**Hand-over after the visit to the postal operator's depot team**

They want a four-axis jointed palletizing arm that stacks parcels and mail crates, work now done by hand at a high cost in back injuries. They buy by open tender: about 300 arms a year, middle price class. Tender law bars spares tied to one maker, so motors, bearings and seals must be catalogue sizes.

What it must do:
- Carry 20 kg at the tool face, gripper included, with a reach of 1758 mm from the waist axis.
- Keep the tool face level everywhere, also when power fails.
- Serve the whole stack: tool face 1.0 to 1.5 m out and 0.4 to 1.1 m above the mounting surface.
- Turn ±130° at the waist and ±360° at the tool.
- Reach peak speeds of 240°/s at waist and shoulder, 260°/s at the elbow and 540°/s at the tool.
- Repeat within ±0.5 mm.
- Know its position after a power cut, without a homing run.

What it must fit:
- Existing plinths with four M16 anchors on a 480 mm circle.
- Grippers to ISO 9409-1-80-6-M8, served by one 8 mm air line and nine signal wires.
- The control cabinet, which is a separate lot. It has four drives for 400 V servo motors and 24 V for brakes. Its cables end at the arm's foot.

Site and safety:
- Cardboard dust and wet cleaning nearby: IP63.
- At most 350 kg, lifted onto the plinth in one piece by the depot's hoist.
- ISO 10218-1 applies. If control is lost at full speed, load and reach, the arm must be halted mechanically at the end of each main motion. Depot fitters must then get it running with hand tools and stocked spares.

Everything else is open, including how and where we have it made.

---

**Reach, and a tool that stays level**

I start from the reach. The shoulder stands 214 mm in front of the waist axis and 520 mm up, the lower arm is 680 mm, the forearm 780 mm, and the flange hangs 125 mm ahead of the wrist. With the shoulder 70° forward and the forearm level, that is 214 + 680 sin 70° + 780 + 125 = 1758 mm.

The tool face must stay level, and the cabinet has only four drives. A fifth drive at the wrist, of the size I use to turn the tool, weighs 6.5 kg. It would add 6.5 × 9.81 × 1.42 = 90 N m at the shoulder and need a drive the cabinet lacks. I use two parallelograms in series. A bracket on the turntable, a rear rod and a bell crank form the first; the crank, an upper rod and a horn on the wrist form the second. The crank's pins lie 252 and 200 mm from the elbow. Bracket and horn repeat those offsets, so the wrist stays level by geometry, powered or not.

A parallelogram must not fold flat. The upper one would do so with the forearm 53° above level, so the controller holds the forearm between 22° above and 85° below. The elbow's ±70-odd degrees are therefore not all available at every shoulder angle. The stack still fits: its four corners need the shoulder between 10° back and 50° forward, and the forearm between 10° up and 56° down.

**What each joint has to turn**

The shoulder is hardest loaded at full reach. Because the wrist is kept level, the payload acts there at the wrist pivot: 20 × 9.81 × 1.42 = 279 N m. The links add about 570 N m by my estimated masses, making 850. A 9.55 N m motor through 111:1 at 85% gives 901 N m rated and 2695 N m peak. On paper that holds the arm without a balancer, but 6% in hand on estimated masses proves nothing yet.

The elbow drive could sit at the shoulder and work through a third rod. That would take 14.8 kg off the elbow and save 93 N m, at the price of another crank and two more joints with play. I put it at the elbow. It holds roughly 285 N m, against 4.1 × 105 × 0.85 = 366 N m rated.

At the waist, a coaxial motor would block the centre and force the cables round the outside. I take a hollow 36.75:1 reducer and set the motor 120 mm aside, driving through a 30- and a 90-tooth gear. That gives 895 N m rated and 2450 N m peak. The tool has a 400 W motor and 57:1, for 185 N m peak.

Speeds follow from the ratios. The waist needs 40 × 110.25 = 4410 rpm, the shoulder 4440 and the elbow 4550, all from 5000 rpm motors. The tool needs 5130 rpm from a 6000 rpm motor.

All four reducers are cycloidal, and their own main bearings carry the driven joints. The gear pair's play, 0.2 mm at 90 mm radius, becomes 0.2 / 90 / 36.75 × 1758 = 0.11 mm at the tool.

**Iron near the waist, aluminium far out**

A kilogram at the wrist costs 13.9 N m at the shoulder; one in the lower arm costs about 3. So forearm and wrist are A356, while lower arm, crank, bracket and turntable are ductile iron and the base is cast iron. At 300 a year I choose sand castings with milled seats: hollow sections come cheaply, and die-casting tools would not pay back. As a rule I allow 1° of draft, and 3 mm of stock on machined faces. The A356 stays as cast, so the reducers' screws go at least three diameters into it. The wrist's horn is 26 mm thick along its cheek and takes 2850 N on its pin. I estimate 73 MPa at its worst corner against 85 allowed, still to be tested. That is a static limit; fatigue must be worked out before release.

The rods are 20 × 4 mm steel tube. The longer one buckles at π² × 210 000 × 6836 / 780² = 23 kN. Its ends have pitches of 1.5 and 2.5 mm, so one turn trims the length by 1 mm. Pins and shafts are turned from 42CrMo4.

**When control is lost**

Rubber buffers would throw the arm back, and rigid stops would put the whole blow into the castings. I use aluminium tubes that fold at a steady force, each changed with one screw. At the waist, 31 kN over 42 mm takes 1.30 kJ against 1.27 kJ of motion. The drive's peak, 2450 / 0.211 = 11.6 kN, leaves that tube whole. The shoulder has a tube each way, the elbow one downward, and two between forearm and crank guard the levelling linkage.

**Cables through a turning waist**

Ten lines pass through a rubber star in the base and up a 52 mm tube in the hollow reducer. They lie loose over 0.65 m, so 130° of twist is 200° per metre, in cable rated for 360. A 28 mm conduit runs on through the lower arm, and its angled gland on the forearm keeps it clear when the elbow folds. Power and encoder plugs differ in size, so they can't be swapped. A lithium cell behind a hatch in the rear plate keeps the encoders' turn counts, and a capacitor bridges its replacement.

**Putting it together**

The waist reducer goes under the turntable, both are lowered onto the base, and the carrier is screwed from below. Then come the waist motor, bracket, shoulder drive, lower arm, forearm and wrist. The rods are set to length and hung, and the crank goes on last with its bearings. Cables, covers and grease follow. Waist, shoulder and elbow are zeroed with a 6 mm gauge pin through two reamed holes, the tool with a two-pin gauge.

**Against the tender sheet**

- Payload and reach: reach met, 1758 mm. Carrying 20 kg there isn't shown: the shoulder's 6% holding margin rests on estimated masses and must be confirmed by weighing, and its motor's effective torque over a cycle worked out. If either falls short, it needs a larger motor or a balancer.
- Level tool: met by geometry.
- Stack: met at all four corners.
- Turning ranges: met, ±130° and ±360°.
- Speeds: met as peaks. The tool holds 540°/s for two turns at most; over a cycle its reducer must average under 75 rpm, or 450°/s.
- Repeatability ±0.5 mm: to be tested.
- Position after a power cut: met by the battery-backed absolute encoders; the capacitor's 15 minutes are to be tested.
- Anchors, tool face, air and signals: met in size, with four 18 mm holes on 480 mm, six M8 on 80 mm, an 8 mm union and nine wires. Whether the plinths' anchors bear a halt, 31 kN × 0.211 m = 6.5 kN m at the waist, must be worked out with the operator. Grippers centre in the 50 mm recess or on a 100 mm collar, 8 mm high, as the flange's 124 mm outside offers no centring. Air and signals end on the wrist, which doesn't turn with the tool, so the gripper's own lines must take the ±360°.
- Cabinet: met for voltage, with four 400 V motors and 24 V brakes; drive currents (up to 9 A, 27 A at peak), plug layout, encoder protocol and the forearm's angle limits are still to be agreed with its supplier.
- Mass: met. I specify 320 kg, as my sum of pieces comes to 319; the first arm gets weighed.
- Lifting: missed. With the lower arm upright and the forearm level, the mass centre lies inside the three eye-bolt threads, though close to one side, and the hoist's chain then runs right beside the forearm's root. A pose that clears it has to be found. The eye bolts must also stand further apart, to bring the mass centre well inside them; their places are to be worked out.
- IP63: to be tested. Lip seals, O-rings and gaskets close the joints and covers.
- Mechanical halt: missed. At the elbow's upper end, with the shoulder far forward, only the linkage stop halts the forearm, up to 18° late; a crush tube between lower arm and forearm must halt it there. The tool's turning axis has no stop; whether that is a main motion, the operator must say. All the tubes are too weak for a drive that still pushes. The rest is to be tested, and ISO 10218-1 as a whole assessed together with the cabinet. The shoulder's back stop uses 3.3° of the 3.6° before arm meets bracket. The linkage tubes absorb 8.4 kN × 28 mm = 235 J against 232 J, and the elbow's has little more room, 15 kN × 19 mm = 285 J. These sums take the drives as cut off and leave the motors' rotors to their brakes. A drive that still pushes adds 11.6 kN × 42 mm = 0.49 kJ at the waist and, with 1029 N m at 0.27 m, 3.8 kN × 19 mm = 72 J at the elbow, so all tubes must be sized anew for that and for unbraked rotors, perhaps at some cost in range, but not in the waist's ±130°, the reach or the stack.
- Restart by depot fitters: not shown. Each tube has one screw, but the key must reach it through the folds; that, and whether everything else survives a crash, is to be tested.
- Open spares: met for motors, bearings and lip seals, all catalogue sizes. The O-rings, such as 206.8 × 2, must be checked against stock sizes. Another maker's reducers must be checked for fit.
- Price class: not costed; quotes for 300 a year are needed before release.

The elbow's upper tube, the resized tubes and the wider-set eye bolts aren't in the model that follows. I won't release it before they are drawn.

design.py (build123d, millimetres) builds the pieces and their assembly, and ends with product, the parts list, where each made piece names the folder of its shop programs. Part 1 of 5:

FILE: design.py
"""Four-axis palletizing robot: 20 kg payload, 1758 mm reach, 320 kg."""

import math
from functools import cache
from typing import NamedTuple

from build123d import *


X, Y, Z = Vector(1, 0, 0), Vector(0, 1, 0), Vector(0, 0, 1)
ADD, CUT, KEEP = Mode.ADD, Mode.SUBTRACT, Mode.INTERSECT


def facing(out, x=0, y=0, z=0):
    """The plane through a point whose normal is out."""
    return Plane((x, y, z), x_dir=Y if abs(out.X) == 1 else X, z_dir=out)


def polar(radius, angle):
    return radius * math.cos(math.radians(angle)), radius * math.sin(math.radians(angle))


def ring(pcd, count, start=0):
    return tuple(polar(pcd / 2, start + 360 * k / count) for k in range(count))


def clusters(radius, middles, spread):
    return tuple(polar(radius, middle + turn) for middle in middles for turn in spread)


def grid(xs, ys):
    return tuple((x, y) for x in xs for y in ys)


def corners(x0, x1, y0, y1):
    return (x0, y0), (x1, y0), (x1, y1), (x0, y1)


class Holes(NamedTuple):
    """Holes sunk into a face. With a pitch they are tapped to depth and drilled three pitches deeper; edge breaks their mouths."""
    face: Plane
    at: tuple
    d: float
    depth: float
    pitch: float = 0
    reamed: bool = False
    flat: bool = False
    edge: float = 0


class Bore(NamedTuple):
    """A stepped seat sunk into a face: (diameter, depth) of each step, widest first, and its lead-in chamfer."""
    face: Plane
    steps: tuple
    lead: float = 1


PITCH = {3: 0.5, 4: 0.7, 5: 0.8, 6: 1, 8: 1.25, 10: 1.5, 12: 1.75, 14: 2, 16: 2}
CLEAR = {3: 3.4, 4: 4.5, 5: 5.5, 6: 6.6, 8: 9, 10: 11, 12: 13.5, 14: 15.5}
HEAD = {3: (5.5, 2.5), 4: (7, 3), 5: (8.5, 4), 6: (10, 5), 8: (13, 6), 10: (16, 8), 12: (18, 10), 14: (21, 12)}  # ISO 4762: head, key
CENTRE = ((0, 0),)
EDGE, CAST_EDGE = 0.5, 1.5  # the break of a cut edge that a hand meets, and the chamfer or round of a cast one


def tapped(face, at, size, depth, edge=0):
    return Holes(face, at, size, depth, PITCH[size], edge=edge)


def cleared(face, at, size, depth):
    return Holes(face, at, CLEAR[size], depth)


# ---------------------------------------------------------------- axes and linkage
SHOULDER_X, SHOULDER_Z = 214, 520
ARM_L, FOREARM_L, WRIST_X = 680, 780, 125
REAR_PIN, FRONT_PIN = (-228, 108), (120, 160)  # the crank's pins from the elbow; bracket and horn repeat them
ROD_Y = -132
DRAFT, STOCK = 1, 3  # of the castings, and what they carry on machined faces
SLIP = 0.03  # comes off every spigot and shaft that slides into an H7 seat
TIGHT = 0.02  # comes off every seat that grips a bought ring or dowel


# ---------------------------------------------------------------- bought drives
class Reducer(NamedTuple):
    """Two-stage cycloidal reducer. z = 0 is the seat of its flange, and +z points to the output."""
    name: str
    ratio: float
    kg: float
    flange_d: float
    flange_t: float
    spigot_d: float
    spigot_l: float
    body_d: float
    body_l: float
    carrier_d: float
    face: float
    case_holes: tuple
    case_screw: int
    carrier_holes: tuple
    carrier_screw: int
    cranks: tuple  # angles
    crank_r: float
    sun_d: float
    centre_d: float


class Motor(NamedTuple):
    """AC servo with brake and absolute encoder. z = 0 is its flange face, and the shaft points to -z."""
    name: str
    kg: float
    torque: float
    frame: float
    spigot_d: float
    spigot_l: float
    pcd: float
    screw: int
    plate_t: float
    body_l: float
    cap_w: float
    cap_l: float
    shaft_d: float
    shaft_l: float
    key_w: float
    end_screw: int
    plug_d: float


HUB_CLUSTERS, HEAD_CLUSTERS = (90, 210, 330), (0, 180)
J1_RV = Reducer("hollow cycloidal reducer RV-100C, 36.75:1, 980 N m", 36.75, 19.5, 250, 25, 210, 17, 210, 49, 176, 56,
                ring(233, 14), 10, clusters(65, (0, 120, 240), (-20, 0, 20)), 12, (60, 180, 300), 61, 79, 75)
J2_RV = Reducer("cycloidal reducer RV-110E, 111:1, 1078 N m", 111, 17.4, 244, 25, 200, 15.5, 204, 57, 182, 77,
                ring(226, 12) + ring(226, 2, -15), 12, clusters(67, HUB_CLUSTERS, (-17, 0, 17)) + clusters(47, HUB_CLUSTERS, (0,)), 12,
                (30, 150, 270), 48, 26, 38)
J3_RV = Reducer("cycloidal reducer RV-40E, 105:1, 412 N m", 105, 9.3, 190, 24, 158, 26, 160, 42, 135, 50,
                ring(175, 16), 8, clusters(49, HEAD_CLUSTERS, (-34, 0, 34)), 14, (90, 270), 36, 20, 26)
J4_RV = Reducer("cycloidal reducer RV-20E, 57:1, 167 N m", 57, 4.7, 145, 21, 120, 17, 122, 44, 105, 51,
                ring(133, 16), 6, clusters(38, (90, 270), (-30, 0, 30)), 10, (0, 180), 29, 24, 28)
RV_SEAL_W, RV_BEARING_W, RV_SPUR_W, RV_THROW, RV_THREAD = 6, 14, 8, 1.3, 24

BIG_MOTOR = Motor("AC servo motor 130 mm, 400 V 3 kW, 9.55 N m at 9 A, 5000 rpm, 24 V brake of 23 N m, 17-bit absolute encoder, thermal protector",
                  11.5, 9.55, 130, 110, 6, 145, 8, 14, 197, 76, 46, 22, 58, 8, 8, 23)
MID_MOTOR = Motor("AC servo motor 100 mm, 400 V 1.3 kW, 4.1 N m at 4 A, 5000 rpm, 24 V brake of 9 N m, 17-bit absolute encoder, thermal protector",
                  5.5, 4.1, 100, 95, 6, 115, 8, 12, 150, 70, 36, 19, 45, 6, 6, 17)
SMALL_MOTOR = Motor("AC servo motor 60 mm, 400 V 400 W, 1.27 N m at 1.5 A, 6000 rpm, 24 V brake of 1.5 N m, 17-bit absolute encoder, thermal protector",
                    1.8, 1.27, 60, 50, 6, 70, 5, 8, 142, 60, 30, 14, 30, 5, 5, 17)
SHAFT_SHOULDER, SOCKET_L, PLUG_NUT, ENCODER_PLUG_D = 8, 10, 8, 12  # no encoder plug fits a power socket
ORING, ORING_GROOVE, ORING_DEPTH = 2, 2.8, 1.6

# ---------------------------------------------------------------- small parts that several castings carry
FITTING_D, FITTING_T, FITTING_NECK, FITTING_L, FITTING_BORE, CONDUIT_D = 54, 5, 34, 16, 25, 28
FITTING_HOLES = ring(44, 3, 90)
BEND_ANGLE, BEND_Z, BEND_NECK, BEND_TURN = 45, 12, 20, 30  # the angled gland leads the conduit clear of the lower arm when the elbow folds
BEND_HOLES = clusters(22, (BEND_TURN,), (-78, 78, 180))
PIN_FLANGE_D, PIN_FLANGE_T, PIN_D, PIN_RECESS_D, PIN_RECESS, PIN_PCD = 46, 4, 24, 47, 8, 34
EYE_D, EYE_W, EYE_L, BALL_D, BALL_W, BALL_BORE = 50, 18, 77, 35, 25, 20  # rod end ISO 12240-4, series K, size 20
ROD_D, ROD_WALL, ROD_ENTRY, ROD_THREAD, ROD_NUT, ROD_HOLE = 20, 4, 28, 44, 10, 4
ROD_PITCHES = (1.5, 2.5)
TAPER_BORE, TAPER_D, TAPER_W, CUP_W, CAGE_ROOM_D = 25, 47, 15, 11.5, 44  # tapered roller bearing 32005
JOURNAL_D, SEAL_LAND, SEAL_W = TAPER_BORE - 0.01, 30, 7  # ground
SPACER_D, SPACER_LEAD = 32, (29, 4)  # the land of the wrist's seals; diameter and length of its lead-in to DIN 3760
SHIM_BORE, SHIM_T = 37, 0.5  # DIN 988, picked from 0.1 to 1 thick at assembly
CAP_D, CAP_T, CAP_PCD, CAP_BORE = 70, 4, 60, 40
PLUG_D, PLUG_PITCH, PLUG_L = 10, 1, 8  # grease plug M10x1
GASKET_T, GASKET_SQUEEZED, COVER_T = 1.5, 1.25, 2
# The three wide covers lie on closed-cell EPDM foam, which a third of squeeze loads with 0.08 MPa; a steel ring round each screw sets that squeeze
FOAM_T, FOAM_SQUEEZED, LIMITER_D, LIMITER_BORE, LIMITER_HOLE = 3, 2, 8, 5.3, 7.7
WASHER_D, WASHER_T = 26, 3
OVERRUN, SHORT_OVERRUN = 2.5, 1  # how far a stop lies past its range; the second where the links need the rest for the stop's stroke
WAIST_RANGE, SHOULDER_RANGE, ELBOW_RANGE = (-130, 130), (-35, 70), (-70, 75)
LEVEL_RANGE = (-85, 22)  # of the forearm from level
ZERO_PIN = 6  # each axis is zeroed by a gauge pin through two reamed holes, one in each of its links
CLAMP_HOLES = tapped(facing(-Z), grid((-10, 10), (0,)), 4, 9)  # of the two harness clamps


def plugged(name, face, at, length):
    """A grease way of that length, with the thread for its plug."""
    return {f"{name} way": Holes(face, at, 6, length), name: Holes(face, at, PLUG_D, PLUG_L + 2, PLUG_PITCH)}


def spoke(angle, r0, r1, width, x=0, z=0):
    """The corners of a bar that points away from a centre."""
    along, across = Vector(*polar(1, angle)), Vector(*polar(1, angle + 90))
    return tuple(tuple(Vector(x, z) + along * r + across * side)[:2] for r, side in corners(r0, r1, -width / 2, width / 2))


def lean(angle):
    """The direction at that angle above +x, in the plane of the arm."""
    return X * polar(1, angle)[0] + Z * polar(1, angle)[1]


def subtended(length, radius):
    return math.degrees(math.asin(length / radius))


# ---------------------------------------------------------------- stops
class Crush(NamedTuple):
    """An aluminium tube that folds at an even force, and is changed after a crash. Its tapered nose starts the first fold."""
    d: float
    bore: float
    length: float
    floor: float
    screw: int
    nose: tuple  # diameter and length


class Stop(NamedTuple):
    """The face of one link that a crush tube on the next meets squarely, from the axis of their joint."""
    tube: Crush
    at: tuple  # x, z
    y: float
    looks: float  # degrees above +x
    draws: int  # the way along y that its draft looks
    travel: float  # of the tube's link until they meet, from +x toward +z


CRUSH = Crush(28, 22, 68, 4, 8, (26.5, 8))  # 31 kN over 42 mm
FORWARD_CRUSH = Crush(28, 21, 52, 4, 8, (26.5, 6))  # 39 kN over 31 mm
BACK_CRUSH = Crush(28, 20.5, 32, 4, 8, (26, 4))  # 43 kN over 17 mm
LEVEL_CRUSH = Crush(16, 13, 45, 3, 5, (15.2, 6))  # 8.4 kN over 28 mm
ELBOW_CRUSH = Crush(16, 11.5, 34, 3, 5, (15, 4))  # 15 kN over 19 mm
CRUSH_THREAD = 15


def struck_face(stop):
    return Plane((stop.at[0], stop.y, stop.at[1]), x_dir=lean(stop.looks + 90), z_dir=lean(stop.looks) + Y * stop.draws * math.tan(math.radians(DRAFT)))


def tube_seat(stop):
    return Plane(Rot(0, stop.travel, 0) * struck_face(stop).offset(stop.tube.length).location * Rot(180, 0, 0))


def tube_thread(stop):
    return tapped(tube_seat(stop), CENTRE, stop.tube.screw, CRUSH_THREAD)


def on_face(face, *points):
    """x and z of points that are given outward along a stop's face and back from it."""
    back, middle = -Vector(face.z_dir.X, face.z_dir.Z).normalized(), Vector(face.origin.X, face.origin.Z)
    out = back.cross(Z) * math.copysign(1, back.cross(Z).dot(middle))
    return tuple(tuple(middle + out * u + back * v)[:2] for u, v in points)


# ---------------------------------------------------------------- base: origin on the floor, on J1
DRUM_D, BASE_H, BASE_PARTING, BASE_WALL = 386, 165, 10, 13
BOX_REAR, BOX_W, BOX_TOP, BOX_WALL, BOX_RIM = -380, 250, 157, 10, 18
LEDGE_Z, LEDGE_X, LEDGE_Y, LEDGE_SLOPE = 130, -302, 52, 30
FOOT_ANGLES, FOOT_T, FOOT_TIP, FOOT_TIP_W, FOOT_ROOT, FOOT_ROOT_W = (45, 135, 225, 315), 22, 275, 92, 170, 136
GUSSET_T, GUSSET_H, GUSSET_L, ANCHOR_PCD, ANCHOR_D = 10, 62, 78, 480, 18
DECK_Z, DECK_T, DECK_PAD_D, DECK_PAD_Z, DECK_BOSS_Z, DECK_RIB = 106, 16, 200, 112, 80, 12
J1_SEAT_Z = 163
FLOOR_D, FLOOR_OPENING, FLOOR_Z, FLOOR_LEDGE_Z, FLOOR_HOLES = 340, 300, 8, 22, ring(322, 8, 22.5)  # the cover under the base
TUBE_D, TUBE_BORE, TUBE_FOOT, TUBE_TOP, TUBE_PRESS = 60, 52, 86, 295, 0.07
TUBE_LEAD = (56, 6)  # diameter and length of the lead-in for the lip seal, to DIN 3760
# The waist's stop: the dog meets a tube that folds at about 31 kN over 42 mm, which takes the 1270 J of full speed, load and reach.
# The drive's peak (11.6 kN) leaves the tube as it is; after a crash it is changed. A lug of the base backs it
STOP_R, STOP_Z, STOP_LUG, STOP_LUG_TOP = 211, 147, (-229, -172), 162
DOG_SIZE, DOG_WEDGE, DOG_TONGUE, DOG_HOLES, DOG_SINK = (28, 64, 32), 15, (16, 4), grid((0,), (-18, 18)), 15  # its ends lean to meet the tubes squarely
DOG_SLOT, DOG_SLOT_X = DOG_TONGUE[1] + 0.5, STOP_R - DOG_SIZE[0] / 2
STOP_MEETS = WAIST_RANGE[1] + OVERRUN + subtended(DOG_SIZE[1] / 2, STOP_R)
STOP_ANGLE = STOP_MEETS + 2 * subtended(CRUSH.length / 2, STOP_R)
J1_ZERO = (polar(197, 166),)
LINER_BORE, LINER_FLANGE, LINER_L = 48, (TUBE_LEAD[0], 3), 14  # its flange passes inside the seal's lip
BASE_CLAMP_X, BASE_CLAMP = -215, (72, 20, 68, 36)  # width, length, height, and height of its middle
CLAMP_BORE, CLAMP_GAP, CLAMP_SCREWS = 50, 2, grid((-30.5, 30.5), (0,))  # its cap stands this gap off its foot
STAR_D, STAR_HOLES = 52, ring(35, 10)  # the rubber star in it has a hole for each line
PLATE_W, PLATE_H, PLATE_T, PLATE_Z = 244, 143, 4, 83
PLATE_HOLES = grid((-113, 0, 113), (-63, 63))
SOCKET_AT, SOCKET_SIZE, SOCKET_WINDOW, SOCKET_HOLES = ((76, 0), (14, 0)), (43, 93, 29), (35, 60), grid((-16, 16), (-41.5, 41.5))  # size 10B housings, 58 wide over their levers
UNION_AT, AIR_D = ((-86, -38), (-50, -38)), 14  # air, and the grease line of J1
BOARD_PLUG, CELL_AT, CELL_HOLE, CELL_HOLE_D = (0, 16), (0, -14), (23.25, -6), 2.6  # holder for an AA cell
BOARD_AT, BOARD_SIZE, BOARD_T, BOARD_HOLES, BOARD_LIFT = (-58, 16), (80, 64), 1.6, grid((-35, 35), (-27, 27)), 22
CELL_HATCH_AT, CELL_WINDOW, CELL_COVER, CELL_COVER_HOLES = (BOARD_AT[0], BOARD_AT[1] - 8), (60, 36), (82, 54), grid((-35, 35), (-11, 11))

BASE_REAR = facing(-X, BOX_REAR, 0, PLATE_Z)
J1_SEAT = facing(-Z, z=J1_SEAT_Z)
BASE_SEAT = Bore(facing(Z, z=DECK_PAD_Z), ((J1_RV.carrier_d, DECK_PAD_Z - J1_SEAT_Z + J1_RV.face), (TUBE_D, DECK_PAD_Z - TUBE_FOOT),
                                           (TUBE_BORE, DECK_PAD_Z - DECK_BOSS_Z)))
BASE_RECESS = Bore(facing(-Z), ((FLOOR_D + 2, FLOOR_Z),))
# Each tube's seat looks along the chord of the dog's path
STOP_FACES = [Plane((*polar(STOP_R, way * STOP_ANGLE), STOP_Z), z_dir=Vector(*polar(1, way * ((STOP_ANGLE + STOP_MEETS) / 2 - 90)), math.tan(math.radians(DRAFT))))
              for way in (1, -1)]
BASE_HOLES = {
    "anchors": Holes(facing(Z, z=FOOT_T), ring(ANCHOR_PCD, 4, FOOT_ANGLES[0]), ANCHOR_D, FOOT_T, edge=EDGE),
    "carrier": cleared(facing(-Z, z=DECK_BOSS_Z), J1_RV.carrier_holes, J1_RV.carrier_screw, DECK_PAD_Z - DECK_BOSS_Z),
    "floor": tapped(facing(-Z, z=FLOOR_Z), FLOOR_HOLES, 5, 9),
    "plate": tapped(BASE_REAR, PLATE_HOLES, 5, 10),
    "earth": tapped(facing(-Z, z=DECK_BOSS_Z), ((-72, 0),), 5, 11),  # on a milled face that stays bare
    "weep hole": Holes(facing(Y, 0, DRUM_D / 2, DECK_Z + 2), CENTRE, 6, 25),  # drains the well round the reducer
    "far stop": tapped(STOP_FACES[0], CENTRE, 8, 15),
    "near stop": tapped(STOP_FACES[1], CENTRE, 8, 15),
    "zero": Holes(facing(Z, z=STOP_LUG_TOP), J1_ZERO, ZERO_PIN, 10, reamed=True),
    "clamp": cleared(Plane((BASE_CLAMP_X, 0, BASE_PARTING), x_dir=Y, z_dir=-Z), CLAMP_HOLES.at, 4, BOX_WALL + 1),
    **plugged("drain", facing(-Z, z=DECK_BOSS_Z), (polar(J1_RV.crank_r, J1_RV.cranks[0]),), DECK_PAD_Z - DECK_BOSS_Z),
}

# ---------------------------------------------------------------- turntable: origin on the floor, on J1
DISC_R, DISC_Z, DISC_TOP, DOME_R, DOME_Z, DOME_ROUND, TABLE_WALL = 206, 167, 203, 183, 274, 28, 10
DOME_BLENDS = (8, 5)  # into the upright with its strut, and into the apron
NOSE_X, NOSE_W, NOSE_TOP = 228, 56, 191
SIDE_Y = -200
SIDE_BOX = ((-212, 277), (121, 277), (130, 336), (9, 396), (-122, 396))
SIDE_HOLES = ((-186, 286), (-87, 286), (13, 286), (112, 286), (119, 331), (62, 360), (6, 387), (-117, 387), (-152, 339))
APRON, APRON_CHAMFER = ((-260, 179), (0, 179), (0, 277.5), (-260, 277.5)), (48, 40)
APRON_PAD = (-243, -150, 24, 296)  # x, y, width, top
TOWER, TOWER_NEAR, TOWER_FAR, TOWER_ROUND = ((-215, 260), (112, 260), (112, 399), (-182, 399)), -92, 37, 50
HOUSING_R, HOUSING_NEAR, HOUSING_FAR = 134, -24, 62
UPRIGHT_FRONT, UPRIGHT_REAR, UPRIGHT_BLEND = ((327, 404), (203, 190)), 20, 70
UPRIGHT_POCKET, UPRIGHT_WALL = ((345, 398), (273, 398), (176, 232), (245, 232)), 11
UPRIGHT_ROOM = ((90, 298), (196, 298), (240, 374), (90, 374))
STRUT, STRUT_Y, STRUT_BLEND = ((207, 381), (222, 381), (222, 337), (166, 225), (150, 225), (207, 341)), -70, 14
SHELF, SHELF_PLAN = ((100, 329), (160, 336), (212, 351), (212, 362), (160, 346), (100, 339)), ((100, 0), (100, -150), (126, -150), (150, -92), (212, -66), (212, 0))
LIFT_BOSS = (40, 52, 680)  # length, width, top
# It is lifted by three legs, on eye bolts DIN 580: M16 in that boss and two M12 in the pad behind
REAR_EYES, EYE_SPOT, EYE_SEAT_Z = ((-227, -128), (-238, -22)), 32, APRON_PAD[3] - 1
EYE_PAD = (-255, -42)  # x and y to which the pad is widened, so that the far eye's ring turns clear of the tower
# The shoulder's stops: two crush tubes on the arm meet two lugs of the housing. The drive's peak with gravity (25 and 16 kN) leaves them whole.
# Forward, full speed, load and reach bring 870 J and the fall 170 J more: 27 mm, or 11 of the 13 degrees that the bell crank leaves.
# Backward they bring 450 J: 10.5 mm, or 3.3 of the 3.6 degrees that the rod bracket leaves
J2_STOP_Y, TABLE_LUG_Y, ARM_LUG_Y = -42, -57, -27
FORWARD_STOP = Stop(FORWARD_CRUSH, polar(142, 98), J2_STOP_Y, 198, -1, -SHOULDER_RANGE[1] - SHORT_OVERRUN)
BACK_STOP = Stop(BACK_CRUSH, polar(180, 129), J2_STOP_Y, 36, -1, -SHOULDER_RANGE[0] + SHORT_OVERRUN)
# Both lugs stand on one pad over the housing, and have round roots; the arm's dog passes under the rear one
TABLE_LUGS = {FORWARD_STOP: on_face(struck_face(FORWARD_STOP), (19, -16), (-27, -16)) + ((41, 110), (41, 134), (22, 155)),
              BACK_STOP: on_face(struck_face(BACK_STOP), (-18, -16), (7, -16), (19, 0), (19, 22)) + ((-143, 77), (-129, 101))}
STOP_PAD, STOP_PAD_Y = ((45, 100), (45, 135), (24, 158), (-124, 159), (-146, 143), (-146, 72), (-127, 0)), 26
LUG_FLOOR, LUG_ROOT, LUG_ROOM, LUG_BLEND = -13, 15, 52, 20
FIXTURE_HOLES = ((-60, 148), *clusters(145, (0,), (118, 141, 153, 225, 236)))  # for the screws that steady the housing while its seats are milled
FIXTURE_WALLS = {"pad": (FIXTURE_HOLES[:4], LUG_FLOOR, STOP_PAD_Y), "housing": (FIXTURE_HOLES[4:], HOUSING_NEAR, HOUSING_FAR)}  # holes, near and far face
J2_ZERO_R, J2_ZERO_ANGLE = 133, 201
J2_ZERO = (polar(J2_ZERO_R, J2_ZERO_ANGLE),)
J2_SEAT_Y, J2_MOTOR_Y, J2_ROOM, J2_WELL_D, J2_FLANGE_ROOM = -2, 36, 17, 180, J2_RV.flange_d + 2
GEAR_MODULE, WHEEL_TEETH, PINION_TEETH, WHEEL_Z, WHEEL_T, BACKLASH = 2, 90, 30, 247, 18, 0.1
WHEEL_HOLES, INPUT_FLANGE_D, INPUT_FLANGE_T, PINION_HUB_D, PINION_T = ring(100, 6), 116, 10, 40, 21
J1_MOTOR_AT, J1_MOTOR_Z, J1_BOSS_D, J1_ROOM_D, FILLER_SPOT = polar(GEAR_MODULE * (WHEEL_TEETH + PINION_TEETH) / 2, 120), 304, 168, 122, 24
ROOF_Z, GALLERY_Z, CHAMBER_R, SEAT_RING_R = 270, 298, 97, 131
ROOF_FACE_D, SKIRT_D = 130, 340  # milled over the screws of the centre gear, and from there outward over the rim of the base
TOP_BEARING, TUBE_SEAL = (75, 95, 10), (TUBE_D, 80, 8)  # 61815 and lip seal
# The pinion's load stands still on that bearing's outer ring, which slides in; the inner ring's fit takes 0.01 of its 0.025 to 0.051 of clearance (C3)
TOP_SEAT_PLAY, TOP_JOURNAL_PRESS = 0.02, 0.012  # G6 and k5
TOP_SHOULDERS, TOP_BALL_D = (82, 88), 5.5
POCKET_ANGLES, POCKET_SPAN = (168, 222, 276, 330, 24), 48
RIM_HOLES = clusters(195, (21, 75, 147, 327), (0,))
BRACKET_Z, BRACKET_PAD = 407, (-100, 8, -114, -52)  # x from, to; y from, to
BRACKET_HOLES, BRACKET_DOWELS = ((-89, -101), (-89, -63), (-47, -63), (-5, -63)), ((-68, -63), (-26, -63))


def drafted(face, y):
    """A face of the turntable as it lies at y, with its draft; face is its place at the side cover."""
    rise = (y - SIDE_Y) * math.tan(math.radians(DRAFT))
    return Plane(face.origin + face.z_dir * rise + Y * y, x_dir=face.x_dir, z_dir=face.z_dir - Y * math.tan(math.radians(DRAFT)))


SLOPE = (Vector(SIDE_BOX[2][0], 0, SIDE_BOX[2][1]), Vector(SIDE_BOX[3][0], 0, SIDE_BOX[3][1]))
TABLE_FITTINGS = (
    drafted(Plane(SLOPE[0] + (SLOPE[1] - SLOPE[0]) * 0.45, x_dir=SLOPE[0] - SLOPE[1], z_dir=(SLOPE[0] - SLOPE[1]).cross(Y)), -165),
    drafted(facing(Z, -146, 0, TOWER[2][1] - (TOWER_NEAR - SIDE_Y) * math.tan(math.radians(DRAFT))), -48),
    facing(Y, 150, HOUSING_FAR, 336))
SKIRT, BRACKET_SEAT = facing(-Z, z=DISC_Z), facing(Z, z=BRACKET_Z)
J1_MOTOR = Plane((*J1_MOTOR_AT, J1_MOTOR_Z), x_dir=-X, z_dir=Z)
J2_SEAT = facing(-Y, SHOULDER_X, J2_SEAT_Y, SHOULDER_Z)
J2_MOTOR = Plane((SHOULDER_X, J2_MOTOR_Y, SHOULDER_Z), x_dir=-X, z_dir=Y)
TABLE_BORES = {
    "J1 reducer": Bore(J1_SEAT, ((J1_RV.spigot_d, J1_RV.spigot_l + 3),)),
    "centre gear": Bore(facing(-Z, z=ROOF_Z), ((TOP_BEARING[1] + TOP_SEAT_PLAY, TOP_BEARING[2] + 0.2), (TUBE_SEAL[1] + 6, TOP_BEARING[2] + 1.5),
                                               (TUBE_SEAL[1], TOP_BEARING[2] + TUBE_SEAL[2] + 2), (TUBE_D + 2, GALLERY_Z - ROOF_Z + 1))),
    "J1 motor": Bore(J1_MOTOR, ((BIG_MOTOR.spigot_d, 18),)),
    "J2 reducer": Bore(J2_SEAT, ((J2_RV.spigot_d, J2_ROOM),)),
    "J2 motor": Bore(J2_MOTOR, ((BIG_MOTOR.spigot_d, J2_MOTOR_Y - J2_SEAT_Y - J2_ROOM + 1),)),
}
TABLE_HOLES = {
    "J1 case": tapped(J1_SEAT, J1_RV.case_holes, J1_RV.case_screw, 23),
    "J1 motor": tapped(J1_MOTOR, ring(BIG_MOTOR.pcd, 4, 45), BIG_MOTOR.screw, 19),
    "J2 case": tapped(J2_SEAT, J2_RV.case_holes, J2_RV.case_screw, 24),
    "rim": cleared(facing(Z, z=DISC_TOP + 3), RIM_HOLES, 6, DISC_TOP + 4 - DISC_Z),
    **{f"way {k}": Holes(face, CENTRE, FITTING_BORE, 15) for k, face in enumerate(TABLE_FITTINGS)},
    "J2 motor": tapped(J2_MOTOR, ring(BIG_MOTOR.pcd, 4, 45), BIG_MOTOR.screw, 13),
    "bracket": tapped(BRACKET_SEAT, BRACKET_HOLES, 10, 21),
    "dowels": Holes(BRACKET_SEAT, BRACKET_DOWELS, 8 - TIGHT, 12, reamed=True),
    "cover": tapped(facing(-Y, y=SIDE_Y), SIDE_HOLES, 5, 10),
    "dog": tapped(facing(-Z, STOP_R, 0, DISC_Z), DOG_HOLES, 10, 15),
    "J1 zero": Holes(facing(Z, z=DISC_TOP + 3), J1_ZERO, ZERO_PIN, DISC_TOP + 5 - DISC_Z, reamed=True),
    "J2 zero": Holes(facing(-Y, SHOULDER_X, HOUSING_NEAR, SHOULDER_Z), J2_ZERO, ZERO_PIN, 12, reamed=True),
    **{f"fixture {wall} {side}": Holes(facing(Y * way, SHOULDER_X, y, SHOULDER_Z), tuple((x, -way * z) for x, z in at), 8, (far - near) / 2 + 1, edge=EDGE)
       for wall, (at, near, far) in FIXTURE_WALLS.items() for side, way, y in (("near", -1, near), ("far", 1, far))},
    "eye": tapped(facing(Z, SHOULDER_X, 10, LIFT_BOSS[2]), CENTRE, 16, 28, EDGE),
    "rear eyes": tapped(facing(Z, z=EYE_SEAT_Z), REAR_EYES, 12, 24, EDGE),
    **plugged("J1 filler", J1_MOTOR, ((-75, 30),), J1_MOTOR_Z - ROOF_Z + 2),
    **plugged("J2 filler", J2_MOTOR, ((0, 78),), J2_MOTOR_Y - J2_SEAT_Y - J2_ROOM + 1),
    **{f"fitting {k}": tapped(face, FITTING_HOLES, 4, 9) for k, face in enumerate(TABLE_FITTINGS)},
}

# ---------------------------------------------------------------- rod bracket: origin under its pin, on the turntable's pad
BOSS_D, BOSS_W = 60, 30
BRACKET_X, BRACKET_H, BRACKET_T = SHOULDER_X + REAR_PIN[0], SHOULDER_Z + REAR_PIN[1] - BRACKET_Z, 12
POST, POST_NEAR, POST_FAR = ((-60, 0), (16, 0), (12, 200), (-22, 200)), -107, -80
BRACKET_BOSS_Y, BRACKET_NOSE_Y, NOSE_D = -76, -116, 36
FOOT_CORNER, FOOT_CORNER_X = 9, -67  # where the milled top of the foot ends behind the post
BRACKET_BORE = Bore(facing(Y, 0, BRACKET_BOSS_Y, BRACKET_H), ((PIN_RECESS_D, 6), (PIN_D, BRACKET_BOSS_Y - BRACKET_NOSE_Y)), 0.5)
BRACKET_FOOT = facing(Z, -BRACKET_X, 0, BRACKET_T)
BRACKET_DRILLED = {
    "screws": cleared(BRACKET_FOOT, BRACKET_HOLES, 10, BRACKET_T),
    "dowels": Holes(BRACKET_FOOT, BRACKET_DOWELS, 8, BRACKET_T, reamed=True),
    "pin": tapped(BRACKET_BORE.face.offset(-BRACKET_BORE.steps[0][1]), ring(PIN_PCD, 3, 90), 5, 10),
}

# ---------------------------------------------------------------- lower arm: origin on J2
HUB_R, HEAD_R, ARM_FLANK, ARM_WALL = 105, 95, 1850, 9
ARM_BACK, ARM_FACE, ARM_FACE_W, ARM_CHAMFER_Y = -90, -181, 84, -124
HUB_BACK, HUB_RIM, HEAD_BACK, HEAD_RIM = -62, -120, -86, -135
HUB_SCOOP, HEAD_SCOOP = ((HUB_RIM, 10), (-139, 92), (ARM_FACE - 2, 146)), ((HEAD_RIM, 660), (-149, 603), (ARM_FACE - 2, 560))  # y, z
HUB_ISLAND, HUB_RIB, HUB_RIB_W, HUB_BOSS_D = -110, -118, 9, 44
HEAD_FLOOR, HEAD_ISLAND, HEAD_BOSS, HEAD_BOSS_D, SPOT = -110, -118, -124, 66, 2
CLIP_PADS, CLIP_PAD, FACE_HOLES = (114, 594), (44, 24), grid((-10, 10), (170, 540))
SADDLE = (38, 14, 40)  # the guides of the conduit behind the face
SHAFT_SPIGOT, SHAFT_HOLES = (30, 8), ring(50, 6)
J3_SEAT_Y = -42
J3_ZERO_ANGLE, J3_ZERO_R, J3_ZERO_BOSS, J3_ZERO_Y = -105, 111, 22, -46
J3_ZERO = (polar(J3_ZERO_R, J3_ZERO_ANGLE),)
J3_DRAIN, PLUG_SPOT = (polar(50, J3_RV.cranks[0]),), 17
# The dog that carries the forward crush tube stands on a flange of the hub: their plans, and their section (diameter, y), which clears the reducer's screws
DOG_PLAN = on_face(tube_seat(FORWARD_STOP), (-40, -9), (24, -9)) + ((-158, -58), (-84, -78), (-70, -66))
DOG_FLANGE = ((-52, 80), (-138, 24), (-162, -16), (-161, -60), (-30, -92))
DOG_SECTION = ((190, -108), (314, HUB_BACK - 3), (312.6, ARM_LUG_Y), (251, ARM_LUG_Y), (250, -40), (242, -44), (220, -44), (213, -48), (212, HUB_BACK - 1), (190, HUB_BACK - 1))
# A rib across the arm's back, from wall to wall, carries the backward one: half its length, its faces below and above the tube, and its length at the tip
STOP_RIB = (72, -15, 23, 28)
ROOT_R, TIP_R, FOREARM_FLANK = 97, 35, 5400  # the forearm's outline, which the elbow's stop meets


def flank_centre(r0, r1, length, flank):
    """The centre of the hollow flank that is tangent to two round ends."""
    x = (length ** 2 + (flank + r0) ** 2 - (flank + r1) ** 2) / (2 * length)
    return Vector(x, math.sqrt((flank + r0) ** 2 - x ** 2))


def forearm_edge(x, y, way):
    """The forearm's top (way 1) or underside (-1) at x and y, with its draft."""
    centre, radius = flank_centre(ROOT_R - 0.5, TIP_R + 0.5, FOREARM_L, FOREARM_FLANK), FOREARM_FLANK + abs(y) * math.tan(math.radians(DRAFT))
    out = Vector(centre.X - x, 0, way * math.sqrt(radius ** 2 - (centre.X - x) ** 2)) / radius
    return Plane(Vector(centre.X, y, way * centre.Y) - out * radius, x_dir=out.cross(Y), z_dir=out + Y * math.copysign(math.tan(math.radians(DRAFT)), y))


# The elbow's lower stop: a post on the arm's back, whose crush tube meets the underside of the forearm and halts it short of the J2 housing
FOLD_X, FOLD_Y, FOLD_POST, FOLD_POST_Y = 270, -20, (60, 28), -6
FOLD_TOE = (70, 14, 36, 6)  # the gusset before the post: length, width, and height at its root and tip
FOLD_MEETS = Plane(Pos(0, 0, ARM_L) * Rot(0, SHORT_OVERRUN - ELBOW_RANGE[0], 0) * forearm_edge(FOLD_X, FOLD_Y, -1).location)
FOLD_SEAT = Plane(FOLD_MEETS.offset(ELBOW_CRUSH.length).origin, x_dir=FOLD_MEETS.x_dir, z_dir=-FOLD_MEETS.z_dir)
ARM_BORES = {
    "J2 carrier": Bore(facing(Y, y=HUB_BACK), ((J2_RV.carrier_d, HUB_BACK - J2_SEAT_Y + J2_RV.face),)),
    "J3 carrier": Bore(facing(Y, 0, HEAD_BACK, ARM_L), ((J3_RV.carrier_d, HEAD_BACK - J3_SEAT_Y + J3_RV.face),)),
    "crank shaft": Bore(facing(-Y, 0, HEAD_BOSS, ARM_L), ((SHAFT_SPIGOT[0], SHAFT_SPIGOT[1] + 1),), 0.5),
}
ARM_SPOTS = {"J2 carrier": 21, "J3 carrier": 23, "J3 drain": PLUG_SPOT}  # spot faces under the heads of screws and plug
ARM_HOLES = {
    "J2 carrier": cleared(facing(-Y, y=HUB_ISLAND + SPOT), J2_RV.carrier_holes, J2_RV.carrier_screw, HUB_BACK - HUB_ISLAND),
    "J3 carrier": cleared(facing(-Y, 0, HEAD_ISLAND + SPOT, ARM_L), J3_RV.carrier_holes, J3_RV.carrier_screw, HEAD_BACK - HEAD_ISLAND),
    "crank shaft": tapped(ARM_BORES["crank shaft"].face, SHAFT_HOLES, 6, 14),
    **plugged("drain", facing(-Y, y=HUB_RIM), CENTRE, HUB_BACK - HUB_RIM),
    "clips": tapped(facing(-Y, y=HUB_ISLAND), grid((-10, 10), CLIP_PADS), 5, HEAD_BACK - HUB_ISLAND, EDGE),
    "saddles": cleared(facing(-Y, y=ARM_FACE), FACE_HOLES, 3, ARM_WALL + 1),
    "rim": Holes(facing(-Y, 0, HEAD_RIM, ARM_L), (polar(HEAD_R - 5.5, 45),), 4, 8, edge=EDGE),
    **plugged("J3 drain", facing(-Y, 0, HEAD_FLOOR + SPOT, ARM_L), J3_DRAIN, HEAD_BACK - HEAD_FLOOR),
    "J2 zero": Holes(facing(Y, y=ARM_LUG_Y), (polar(J2_ZERO_R, -J2_ZERO_ANGLE),), ZERO_PIN, ARM_LUG_Y - ARM_BACK - 5, reamed=True, edge=EDGE),
    "J3 zero": Holes(facing(-Y, 0, ARM_BACK - ARM_WALL, ARM_L), J3_ZERO, ZERO_PIN, J3_ZERO_Y - ARM_BACK + ARM_WALL + 1, reamed=True, edge=EDGE),
    "elbow stop": tapped(FOLD_SEAT, CENTRE, ELBOW_CRUSH.screw, CRUSH_THREAD),
    "forward stop": tube_thread(FORWARD_STOP),
    "back stop": tube_thread(BACK_STOP),
}

# ---------------------------------------------------------------- forearm: origin on J3
FOREARM_W, FOREARM_WALL, FOREARM_ROUND, TIP_BOSS_D = 80, 8, 13, 42
FOREARM_PADS, FOREARM_PAD = ((91, 96), (391, 63)), (27, 44)  # x and top of each; length and width
LOW_PADS, LOW_PAD_D, LOW_PAD_T = (174, 646), 32, 2.5
# The level stops: a crush tube on each of two lugs of the forearm's root meets a post on the back of the bell crank, which keeps its angle to the floor.
# The drive's peak (6.6 kN at most) leaves them whole. Full speed and load bring 232 J: upward, against the weight, 23 mm, or 9 of the 30 degrees before
# the rods fold flat; downward 28 mm, the 9.5 degrees before the upper rod touches the arm's head
LEVEL_STOP_Y, FOREARM_LUG_Y, CRANK_POST_Y = -75, -85, -65
RISE_STOP = Stop(LEVEL_CRUSH, (-101, 109), LEVEL_STOP_Y, 34, 1, LEVEL_RANGE[1] + SHORT_OVERRUN)
DROP_STOP = Stop(LEVEL_CRUSH, (-140, 108), LEVEL_STOP_Y, 240, 1, LEVEL_RANGE[0] - SHORT_OVERRUN)
# Each lug's outline, outward along the tube's seat and back from it; its head stands out toward the crank, and begins this far inside the tube's axis
FOREARM_LUGS = {RISE_STOP: ((-14, -20), (12, -5), (12, 36), (-26, 36), (-78, 10), (-74, -38)), DROP_STOP: ((12, -16), (12, 36), (-112, 44), (-94, -34))}
LUG_HEAD = 17
FOREARM_ROOM, J3_ROOM_D, J3_WALL = (108, 738), 140, 26
HATCH, HATCH_WINDOW = ((540, 30), (698, 20)), ((560, 18), (678, 11))  # x and half height at each end
HATCH_HOLES = ((550, -21), (550, 21), (689, -13), (689, 13))
FOREARM_FITTINGS = (facing(-Y, 200, -FOREARM_W / 2), facing(Y, 200, FOREARM_W / 2), facing(Y, 575, FOREARM_W / 2))
J3_SEAT = facing(-Y, y=J3_SEAT_Y)
J3_MOTOR = Plane((0, -J3_SEAT_Y, 0), x_dir=Z, z_dir=Y)
FOREARM_BORES = {
    "J3 reducer": Bore(J3_SEAT, ((J3_RV.spigot_d, J3_RV.spigot_l + 2),)),
    "J3 motor": Bore(J3_MOTOR, ((MID_MOTOR.spigot_d, J3_WALL + 1),)),
    "wrist shaft": Bore(facing(-Y, FOREARM_L, J3_SEAT_Y), ((TAPER_BORE, -2 * J3_SEAT_Y),), 0.5),
}
FOREARM_HOLES = {
    "J3 case": tapped(J3_SEAT, J3_RV.case_holes, J3_RV.case_screw, 29),
    "J3 motor": tapped(J3_MOTOR, ring(MID_MOTOR.pcd, 4, 45), MID_MOTOR.screw, 16),
    **plugged("plugs", J3_MOTOR, ((0, -61), (0, 61)), J3_WALL + 2),
    "hatch": tapped(facing(-Y, y=-FOREARM_W / 2), HATCH_HOLES, 4, FOREARM_WALL + 1),
    "set screw": tapped(facing(-Z, FOREARM_L, 0, -TIP_R - 1), CENTRE, 8, TIP_R - 7),
    "rise stop": tube_thread(RISE_STOP),
    "drop stop": tube_thread(DROP_STOP),
    "zero": Holes(J3_SEAT, J3_ZERO, ZERO_PIN, 1 - J3_SEAT_Y, reamed=True, edge=EDGE),
    **{f"way {k}": Holes(face, CENTRE, FITTING_BORE, FOREARM_WALL + 1) for k, face in enumerate(FOREARM_FITTINGS)},
    **{f"pad {k}": tapped(facing(Z, x, 0, z), ((0, -12), (0, 12)), 6, 9, EDGE) for k, (x, z) in enumerate(FOREARM_PADS)},
    **{f"fitting {k}": tapped(face, FITTING_HOLES if k else BEND_HOLES, 4, FOREARM_WALL + 1) for k, face in enumerate(FOREARM_FITTINGS)},
}

# ---------------------------------------------------------------- bell crank: origin on J3
CRANK_Y, CRANK_T, CRANK_WEB, CRANK_RIM, CRANK_FLANGE = -175, 24, 10, 10, 15
CRANK_HUB_NEAR, CRANK_HUB_FAR, CRANK_SEAL_D = -214, -142, 42
CRANK_EDGES = (((-236, 80), (-130, 46), (-23, -25)), ((32, -11), (78, 78), (139, 138)), ((102, 183), (-60, 126), (-220, 136)))
SPOKE_ANGLE, SPOKE_W, SPOKE_HOLES = 103, 26, (76, 96)
# The crank's back is full, and a rib behind its top rim carries the post of the level stops: the rib's faces from that rim's edge, and its outline (x, y)
CRANK_BACK, CRANK_BOSS_W, CRANK_RIB_FACES = -157, 36, (3, 23.5)
CRANK_RIB = ((-200, -160), (-155, -124), (-151, -94), (-92, -94), (-76, -122), (-14, -146), (-6, -160))
CRANK_DISH_AT, CRANK_DISH = (-120, 30), (24, 90)  # a hollow in its back clears the arm in the forward stop's stroke: diameters of floor and mouth
CRANK_BEARINGS = (-150, -185)  # far face of each
NUT_D, NUT_T, TAB_T, NUT_PITCH, TAB_ROOT, TAB_D, TAB_DISH = 38, 7, 1.25, 1.5, 32, 42, 25  # KM5 and MB5 DIN 5406
PRY_AT, PRY_D, PRY_DEPTH = ring(CAP_D + 6, 2, SPOKE_ANGLE + 135), 14, 2  # notches under the cap's rim, for a blade
SHAFT_FLANGE_T, SHAFT_END = 10, -211
CRANK_HUB = Bore(facing(-Y, y=CRANK_HUB_NEAR), ((TAPER_D, CRANK_BEARINGS[0] - CRANK_HUB_NEAR - TAPER_W + CUP_W),
                                                (CAGE_ROOM_D, CRANK_HUB_FAR - CRANK_HUB_NEAR - SEAL_W), (CRANK_SEAL_D, CRANK_HUB_FAR - CRANK_HUB_NEAR)), 0.5)
CRANK_SEAL = Bore(facing(Y, y=CRANK_HUB_FAR), ((CRANK_SEAL_D, SEAL_W),), 0.5)
CRANK_EYES = [Bore(facing(-Y, x, CRANK_Y - BOSS_W / 2, z), ((PIN_RECESS_D, PIN_RECESS), (PIN_D, CRANK_BOSS_W)), 0.5) for x, z in (REAR_PIN, FRONT_PIN)]
CRANK_HOLES = {
    "cap": tapped(CRANK_HUB.face, ring(CAP_PCD, 4, SPOKE_ANGLE), 5, 11),
    "rear pin": tapped(CRANK_EYES[0].face.offset(-PIN_RECESS), ring(PIN_PCD, 3, 20), 5, 10),
    "front pin": tapped(CRANK_EYES[1].face.offset(-PIN_RECESS), ring(PIN_PCD, 3, 52), 5, 10),
    "rear through": Holes(CRANK_EYES[0].face, ring(PIN_PCD, 1, 140), 4.2, CRANK_BOSS_W + 1),  # for the fixture
    "front through": Holes(CRANK_EYES[1].face, ring(PIN_PCD, 1, 52), 4.2, CRANK_BOSS_W + 1),  # for the fixture
    "spoke": tapped(facing(-Y, y=CRANK_Y - CRANK_T / 2), tuple(polar(r, SPOKE_ANGLE) for r in SPOKE_HOLES), 5, CRANK_BACK - CRANK_Y + CRANK_T / 2),
}

# ---------------------------------------------------------------- wrist: origin on its pivot
TUB_R, TUB_Z, TUB_TOP, TUB_REAR, TUB_ROOM_D, TUB_ROOF = 75, -35, 3, 42, 108, -8
LUG_D, LUG_IN, LUG_OUT, CHEEK_TOP, HORN_T, HORN_NOSE_T = 71, 48, 79, 13, 26, 22
HORN_EDGES = (((0, 35), (52, 86), (94, 156)), ((149, 160), (169, 45), (191, 2)))
HORN_WINDOW = ((118, 134), (38, CHEEK_TOP), (163, CHEEK_TOP))
HORN_BOSSES = ((62, -85), (48, -93), (NOSE_D, -112))  # diameter and near face of each step
HORN_FAR, HORN_END, J4_MOTOR_Z, J4_BOSS = -47, -22, 13, (96, 66)
WRIST_BEARING_Y = 58  # inner face
EAR, EAR_T, TOOL_AIR_AT, TOOL_SOCKET_AT, TOOL_SOCKET_D = (50, 146, 60, 124), 8, (130, 106), (102, 94), 16
WRIST_CLAMP_AT, WRIST_CLAMP = (59, 104), (34, 14, 46, 30)  # width, length, height, and height of its middle
J4_ZERO = Vector(*polar(1, 56.25))  # wrist and flange each have a hole that way, for a gauge with two pins
J4_SEAT = facing(-Z, WRIST_X, 0, TUB_Z)
J4_MOTOR = Plane((WRIST_X, 0, J4_MOTOR_Z), x_dir=Y, z_dir=Z)
WRIST_BORES = {
    "J4 reducer": Bore(J4_SEAT, ((J4_RV.spigot_d, J4_RV.spigot_l + 2),)),
    "J4 motor": Bore(J4_MOTOR, ((SMALL_MOTOR.spigot_d, J4_MOTOR_Z - TUB_ROOF),), 0.5),
    "near lug": Bore(facing(-Y, y=-LUG_OUT), ((TAPER_D, LUG_OUT),), 0.5),
    "far lug": Bore(facing(Y, y=LUG_OUT), ((TAPER_D, LUG_OUT),), 0.5),
    "pin": Bore(facing(Y, FRONT_PIN[0], HORN_FAR, FRONT_PIN[1]), ((PIN_RECESS_D, PIN_RECESS), (PIN_D, HORN_FAR - HORN_BOSSES[2][1])), 0.5),
}

WRIST_HOLES = {
    "J4 case": tapped(J4_SEAT, J4_RV.case_holes, J4_RV.case_screw, 21),
    "J4 motor": tapped(J4_MOTOR, ring(SMALL_MOTOR.pcd, 4, 45), SMALL_MOTOR.screw, 14),
    "near cap": tapped(WRIST_BORES["near lug"].face, ring(CAP_PCD, 4), 5, 11),
    "far cap": tapped(WRIST_BORES["far lug"].face, ring(CAP_PCD, 4), 5, 11),
    **{f"{lug} through": Holes(WRIST_BORES[lug].face, ring(CAP_PCD, 2), 4.2, LUG_OUT - LUG_IN + 2) for lug in ("near lug", "far lug")},
    "pin": tapped(WRIST_BORES["pin"].face.offset(-PIN_RECESS), ring(PIN_PCD, 3, 90), 5, 10),
    **plugged("filler", J4_MOTOR, ((0, 39), (0, -39)), J4_MOTOR_Z - TUB_ROOF + 1),
    "air": Holes(facing(Z, z=TUB_TOP), (TOOL_AIR_AT,), AIR_D, EAR_T, 1),
    "socket": Holes(facing(Z, z=TUB_TOP), (TOOL_SOCKET_AT,), TOOL_SOCKET_D, EAR_T, 1.5),
    "clamp": cleared(Plane((*WRIST_CLAMP_AT, TUB_TOP - EAR_T), x_dir=Y, z_dir=-Z), CLAMP_HOLES.at, 4, EAR_T + 1),
    "zero": Holes(Plane(J4_SEAT.origin + J4_ZERO * TUB_R + Z * 20, x_dir=Z, z_dir=J4_ZERO), CENTRE, ZERO_PIN, 10, reamed=True, edge=2 * EDGE),
}

# ---------------------------------------------------------------- tool flange ISO 9409-1-80-6-M8: origin on the tool face
FLANGE_D, FLANGE_T, FLANGE_Z, FLANGE_RECESS, FLANGE_PCD = 124, 31, -113, (50, 8), 80
FLANGE_COLLAR = (100, 8)  # diameter and height, for grippers that centre on the outside
FLANGE_PILOT = FLANGE_Z + FLANGE_T - TUB_Z + J4_RV.face
FLANGE_SINK, FLANGE_PLUG_SINK = 12, 3
FLANGE_SCREWS = tuple(at for k, at in enumerate(J4_RV.carrier_holes) if k % 3 != 1)  # the reducer's other two holes lie under the tool's
FLANGE_HOLES = {
    "tool": tapped(facing(-Z), ring(FLANGE_PCD, 6, 30), 8, 14, EDGE),
    "dowel": Holes(facing(-Z), ring(FLANGE_PCD, 1), 8, 10, reamed=True, edge=EDGE),
    "heads": Holes(facing(-Z), FLANGE_SCREWS, 17.5, FLANGE_SINK, flat=True, edge=EDGE),
    "carrier": cleared(facing(-Z, z=FLANGE_SINK), FLANGE_SCREWS, J4_RV.carrier_screw, FLANGE_T - FLANGE_SINK),
    "plug seat": Holes(facing(-Z, z=FLANGE_RECESS[1]), CENTRE, PLUG_SPOT, FLANGE_PLUG_SINK, flat=True, edge=EDGE),
    **plugged("drain", facing(-Z, z=FLANGE_RECESS[1] + FLANGE_PLUG_SINK), CENTRE, FLANGE_T - FLANGE_PILOT - FLANGE_RECESS[1] - FLANGE_PLUG_SINK),
    "zero": Holes(Plane(J4_ZERO * FLANGE_D / 2 + Z * FLANGE_T / 2, x_dir=Z, z_dir=J4_ZERO), CENTRE, ZERO_PIN, 10, reamed=True, edge=EDGE),
}


# ================================================================ features
def outline(plane, points, radius=0):
    """A polygon on a plane, with round corners."""
    with BuildSketch(plane) as sketch:
        with BuildLine():
            Polyline(*points, close=True)
        make_face()
        if radius:
            fillet(sketch.vertices(), radius)
    return sketch.sketch


def discs(plane, d, at=CENTRE):
    with BuildSketch(plane) as sketch:
        with Locations(*at):
            Circle(d / 2)
    return sketch.sketch


def panels(plane, size, radius, at=CENTRE):
    with BuildSketch(plane) as sketch:
        with Locations(*at):
            RectangleRounded(*size, radius)
    return sketch.sketch


def half_section(points, plane=Plane.XY):
    """The half section of a round piece, from (diameter, height) points, for revolve about the plane's normal."""
    return outline(Plane(plane.origin, x_dir=plane.x_dir, z_dir=-plane.y_dir), [(d / 2, z) for d, z in points])


def turn(points, plane=Plane.XY, mode=ADD):
    revolve(half_section(points, plane), Axis(plane.origin, plane.z_dir), mode=mode)


def prism(sketch, way, length, taper=0, mode=ADD):
    """Extrudes each face of a sketch the given way, narrowing by taper."""
    faces = [face if face.normal_at().dot(way) > 0 else -face for face in sketch.faces()]
    extrude(faces, length, taper=taper, mode=mode)


def shifted(points, by):
    """The corners of an anticlockwise polygon whose sides have moved outward."""
    out = []
    for before, here, after in zip(points[-1:] + points[:-1], points, points[1:] + points[:1]):
        a, b = (Vector(here) - Vector(before)).normalized().cross(Z), (Vector(after) - Vector(here)).normalized().cross(Z)
        out.append(tuple(Vector(here) + (a + b) * (by / (1 + a.dot(b))))[:2])
    return tuple(out)


def at_parting(points, distance):
    """The outline, anticlockwise, that a drafted lug has at the parting, from the one that it has at that distance."""
    area = sum(Vector(a).cross(Vector(b)).Z for a, b in zip(points, points[1:] + points[:1]))
    return shifted(points if area > 0 else points[::-1], distance * math.tan(math.radians(DRAFT)))


def blended(plane, points, radius, blend, corner):
    """A disc about the origin, and a lug that runs into it with blends."""
    with BuildSketch(plane) as sketch:
        Polygon(*points, align=None)
        fillet(sketch.vertices(), corner)
        Circle(radius)
        fillet(sketch.vertices().filter_by(lambda v: abs(Vector(v).length - radius) < 1e-3 and abs(v.Y) > 1e-3), blend)
    return sketch.sketch


def cut_back(face, floor, radius, length=100):
    """Cuts a lug back to a drafted face, with a round root at y = floor; after that length the cut runs out on a ramp."""
    across = Plane(face.origin, x_dir=(face.z_dir.X, 0, face.z_dir.Z), z_dir=face.z_dir.cross(Y))
    root, slope = floor - face.origin.Y, -math.tan(math.asin(face.z_dir.Y))
    end = -math.copysign(20 + radius, root)
    extrude(outline(across, ((slope * root, root), (length, root), (length + abs(end - root) / 4, end), (slope * end, end)), radius), 2 * length, both=True, mode=CUT)


def waisted(plane, r0, r1, length, flank):
    """Two round ends along x, joined by hollow flanks that are tangent to both."""
    centre, end = flank_centre(r0, r1, length, flank), Vector(length, 0)
    a, b = centre.normalized() * r0, end + (centre - end).normalized() * r1
    with BuildSketch(plane) as sketch:
        with BuildLine():
            ThreePointArc(a, (-r0, 0), (a.X, -a.Y))
            RadiusArc((a.X, -a.Y), (b.X, -b.Y), flank)
            ThreePointArc((b.X, -b.Y), (length + r1, 0), b)
            RadiusArc(b, a, flank)
        make_face()
    return sketch.sketch


def seats(holes, lift=0):
    """The place of a screw at each hole, lift above the face."""
    return [holes.face.location * Pos(x, y, lift) for x, y in holes.at]


def drill(*patterns):
    """Cuts holes. Threads are plain, at their major diameter."""
    cutters = []
    for holes in patterns:
        core, floor = holes.d - holes.pitch, -holes.depth - 3 * holes.pitch
        below = [(core, -holes.depth), (core, floor)] if holes.pitch else []
        tip = 0 if holes.flat else 0.3 * core
        mouth = [(holes.d + 2 * holes.edge + 0.4, 0.2), (holes.d, -holes.edge)] if holes.edge else [(holes.d, 0.2)]
        section = half_section([(0, 0.2), *mouth, (holes.d, -holes.depth), *below, (0, floor - tip)])
        cutter = Solid.revolve(section.face(), 360, Axis.Z)
        cutters += [cutter.moved(place) for place in seats(holes)]
    add(cutters, mode=CUT)


def bore(*bores):
    """Cuts stepped seats with their lead-in chamfers."""
    for seat in bores:
        mouth = seat.steps[0][0]
        points, top = [(0, 0.5), (mouth + 2 * seat.lead + 1, 0.5)], -seat.lead
        for d, depth in seat.steps:
            points += [(d, top), (d, -depth)]
            top = -depth
        turn([*points, (0, top)], seat.face, CUT)


def edges_in(part, way, at):
    """The edges that lie in the plane square to way, at that distance along it."""
    return part.edges().filter_by(lambda edge: all(abs((edge @ t).dot(way) - at) < 1e-3 for t in (0, 0.3, 0.7)))


def face_at(part, plane):
    """The face that lies in a plane, nearest to its origin."""
    flat = part.faces().filter_by(plane).filter_by(lambda face: abs(plane.to_local_coords(face.center()).Z) < 1e-3)
    return flat.sort_by_distance(plane.origin)[0]


def edge_break(top):
    """What a chamfer takes off a drafted boss, round the face that is left of its top."""
    with BuildPart() as rim:
        prism(Face(top.outer_wire().offset_2d(4 * EDGE)), -top.normal_at(), 3 * EDGE)
        prism(top, -top.normal_at(), 3 * EDGE, -45, CUT)
    return rim.part


def seams(part, *earlier):
    """The edges where bodies have just been joined."""
    return new_edges(*earlier, combined=part)


# ================================================================ base
@cache
def connector_box(wall=0):
    """The box behind the drum with a ledge on each side; with a wall, its inside."""
    with BuildPart() as box:
        plan = corners(BOX_REAR - 40, -100, wall - BOX_W / 2, BOX_W / 2 - wall)
        prism(outline(facing(Z, z=BASE_PARTING + wall), plan), Z, BOX_TOP - BASE_PARTING - 2 * wall, DRAFT)
        fillet(edges_in(box, Z, BOX_TOP - wall) + (edges_in(box, Z, BASE_PARTING + wall) if wall else []), 5)
        for way in (1, -1):
            ledge = corners(LEDGE_X - 1.7 * wall, 0, way * (LEDGE_Y - 1.7 * wall), way * BOX_W)
            prism(outline(facing(Z, z=BOX_TOP + 1), ledge), -Z, BOX_TOP + 1 - LEDGE_Z + 2.6 * wall, LEDGE_SLOPE, CUT)
    return box.part


@cache
def base_foot():
    with BuildPart() as foot:
        root, tip = Vector(FOOT_ROOT, FOOT_ROOT_W / 2), Vector(FOOT_TIP, FOOT_TIP_W / 2)
        prism(outline(Plane.XY, [(root.X, -root.Y), (tip.X, -tip.Y), tip, root], 8), Z, FOOT_T, DRAFT)
        fillet(edges_in(foot, Z, FOOT_T), 2)
        for way in (1, -1):
            along = Vector(tip.X - root.X, way * (tip.Y - root.Y)).normalized()
            across = Plane((root.X, way * (root.Y - 2.5 - GUSSET_T / 2), FOOT_T - 1), x_dir=along.cross(Z), z_dir=-along)
            top = GUSSET_H - FOOT_T
            loft([outline(across, [(-GUSSET_T / 2, 0), (GUSSET_T / 2, 0), (GUSSET_T / 2 - 1.5, top), (1.5 - GUSSET_T / 2, top)]),
                  outline(across.offset(-GUSSET_L), [(-GUSSET_T / 2, 0), (GUSSET_T / 2, 0), (GUSSET_T / 2 - 0.1, 1.5), (0.1 - GUSSET_T / 2, 1.5)])])
    return foot.part


def stop_lug():
    """Backs both crush tubes; its ends are their seats."""
    with BuildPart() as lug:
        prism(outline(facing(Z, z=LEDGE_Z - 4), corners(*STOP_LUG, -BOX_W / 2, BOX_W / 2)), Z, STOP_LUG_TOP - LEDGE_Z + 4, DRAFT)
        for face in STOP_FACES:
            split(bisect_by=face, keep=Keep.BOTTOM)
    return lug.part


@cache
def base_body():
    """The base as the pattern forms it: drum, box, feet, and the well for the J1 reducer."""
    with BuildPart() as body:
        top_d = DRUM_D - 2 * (BASE_H - BASE_PARTING) * math.tan(math.radians(DRAFT))
        turn([(0, 0), (DRUM_D - 1, 0), (DRUM_D, BASE_PARTING), (top_d, BASE_H), (0, BASE_H)])
        drum = body.part
        add(connector_box())
        fillet(seams(body.part, drum, connector_box()), 4)
        split(bisect_by=Plane.YZ.offset(BOX_REAR))
        add(stop_lug())
        with PolarLocations(0, len(FOOT_ANGLES), FOOT_ANGLES[0]):
            add(base_foot())
        well_d = top_d - 2 * BASE_WALL
        turn([(0, BASE_H + 1), (well_d, BASE_H + 1), (well_d - 4, DECK_Z + 5), (well_d - 14, DECK_Z), (DECK_PAD_D + 8, DECK_Z),
              (DECK_PAD_D, DECK_PAD_Z), (0, DECK_PAD_Z)], mode=CUT)
    return body.part


@cache
def base_room():
    """The room under the deck and inside the box, through which the harness runs."""
    with BuildPart() as room:
        add(connector_box(BOX_WALL))
        split(bisect_by=Plane.YZ.offset(BOX_REAR + BOX_RIM))
        prism(discs(facing(Z, z=DECK_Z - DECK_T), DRUM_D - 4), Z, BASE_H, mode=CUT)
        prism(discs(Plane.XY, FLOOR_D + 14), Z, FLOOR_LEDGE_Z, mode=CUT)
        prism(panels(BASE_REAR.offset(1), (PLATE_W - 2 * BOX_RIM, PLATE_H - 2 * BOX_RIM), 10), X, BOX_RIM + 2)
        wall_d, roof = DRUM_D - 2 * BASE_WALL - 2, DECK_Z - DECK_T
        turn([(0, -1), (FLOOR_OPENING, -1), (FLOOR_OPENING, FLOOR_LEDGE_Z), (wall_d - 12, FLOOR_LEDGE_Z), (wall_d, FLOOR_LEDGE_Z + 6),
              (wall_d - 3, roof - 6), (wall_d - 15, roof), (0, roof)])
        turn([(0, DECK_BOSS_Z), (DECK_PAD_D - 24, DECK_BOSS_Z), (DECK_PAD_D, roof + 1), (0, roof + 1)], mode=CUT)
        for angle in FOOT_ANGLES:
            rib = Plane(Plane.XZ.rotated((0, 0, angle)).origin, x_dir=Vector(*polar(1, angle)), z_dir=Vector(*polar(1, angle - 90)))
            section = [(DECK_PAD_D / 2 - 14, DECK_BOSS_Z + 3), (DRUM_D / 2 - 8, FLOOR_LEDGE_Z + 10), (DRUM_D / 2 - 8, roof + 2), (DECK_PAD_D / 2 - 14, roof + 2)]
            extrude(outline(rib, section), DECK_RIB / 2, both=True, mode=CUT)
    return room.part


@cache
def make_base():
    with BuildPart() as base:
        add(base_body())
        chamfer(edges_in(base, X, BOX_REAR), EDGE)
        add(base_room(), mode=CUT)
        bore(BASE_SEAT, BASE_RECESS)
        drill(*BASE_HOLES.values())
    return base.part
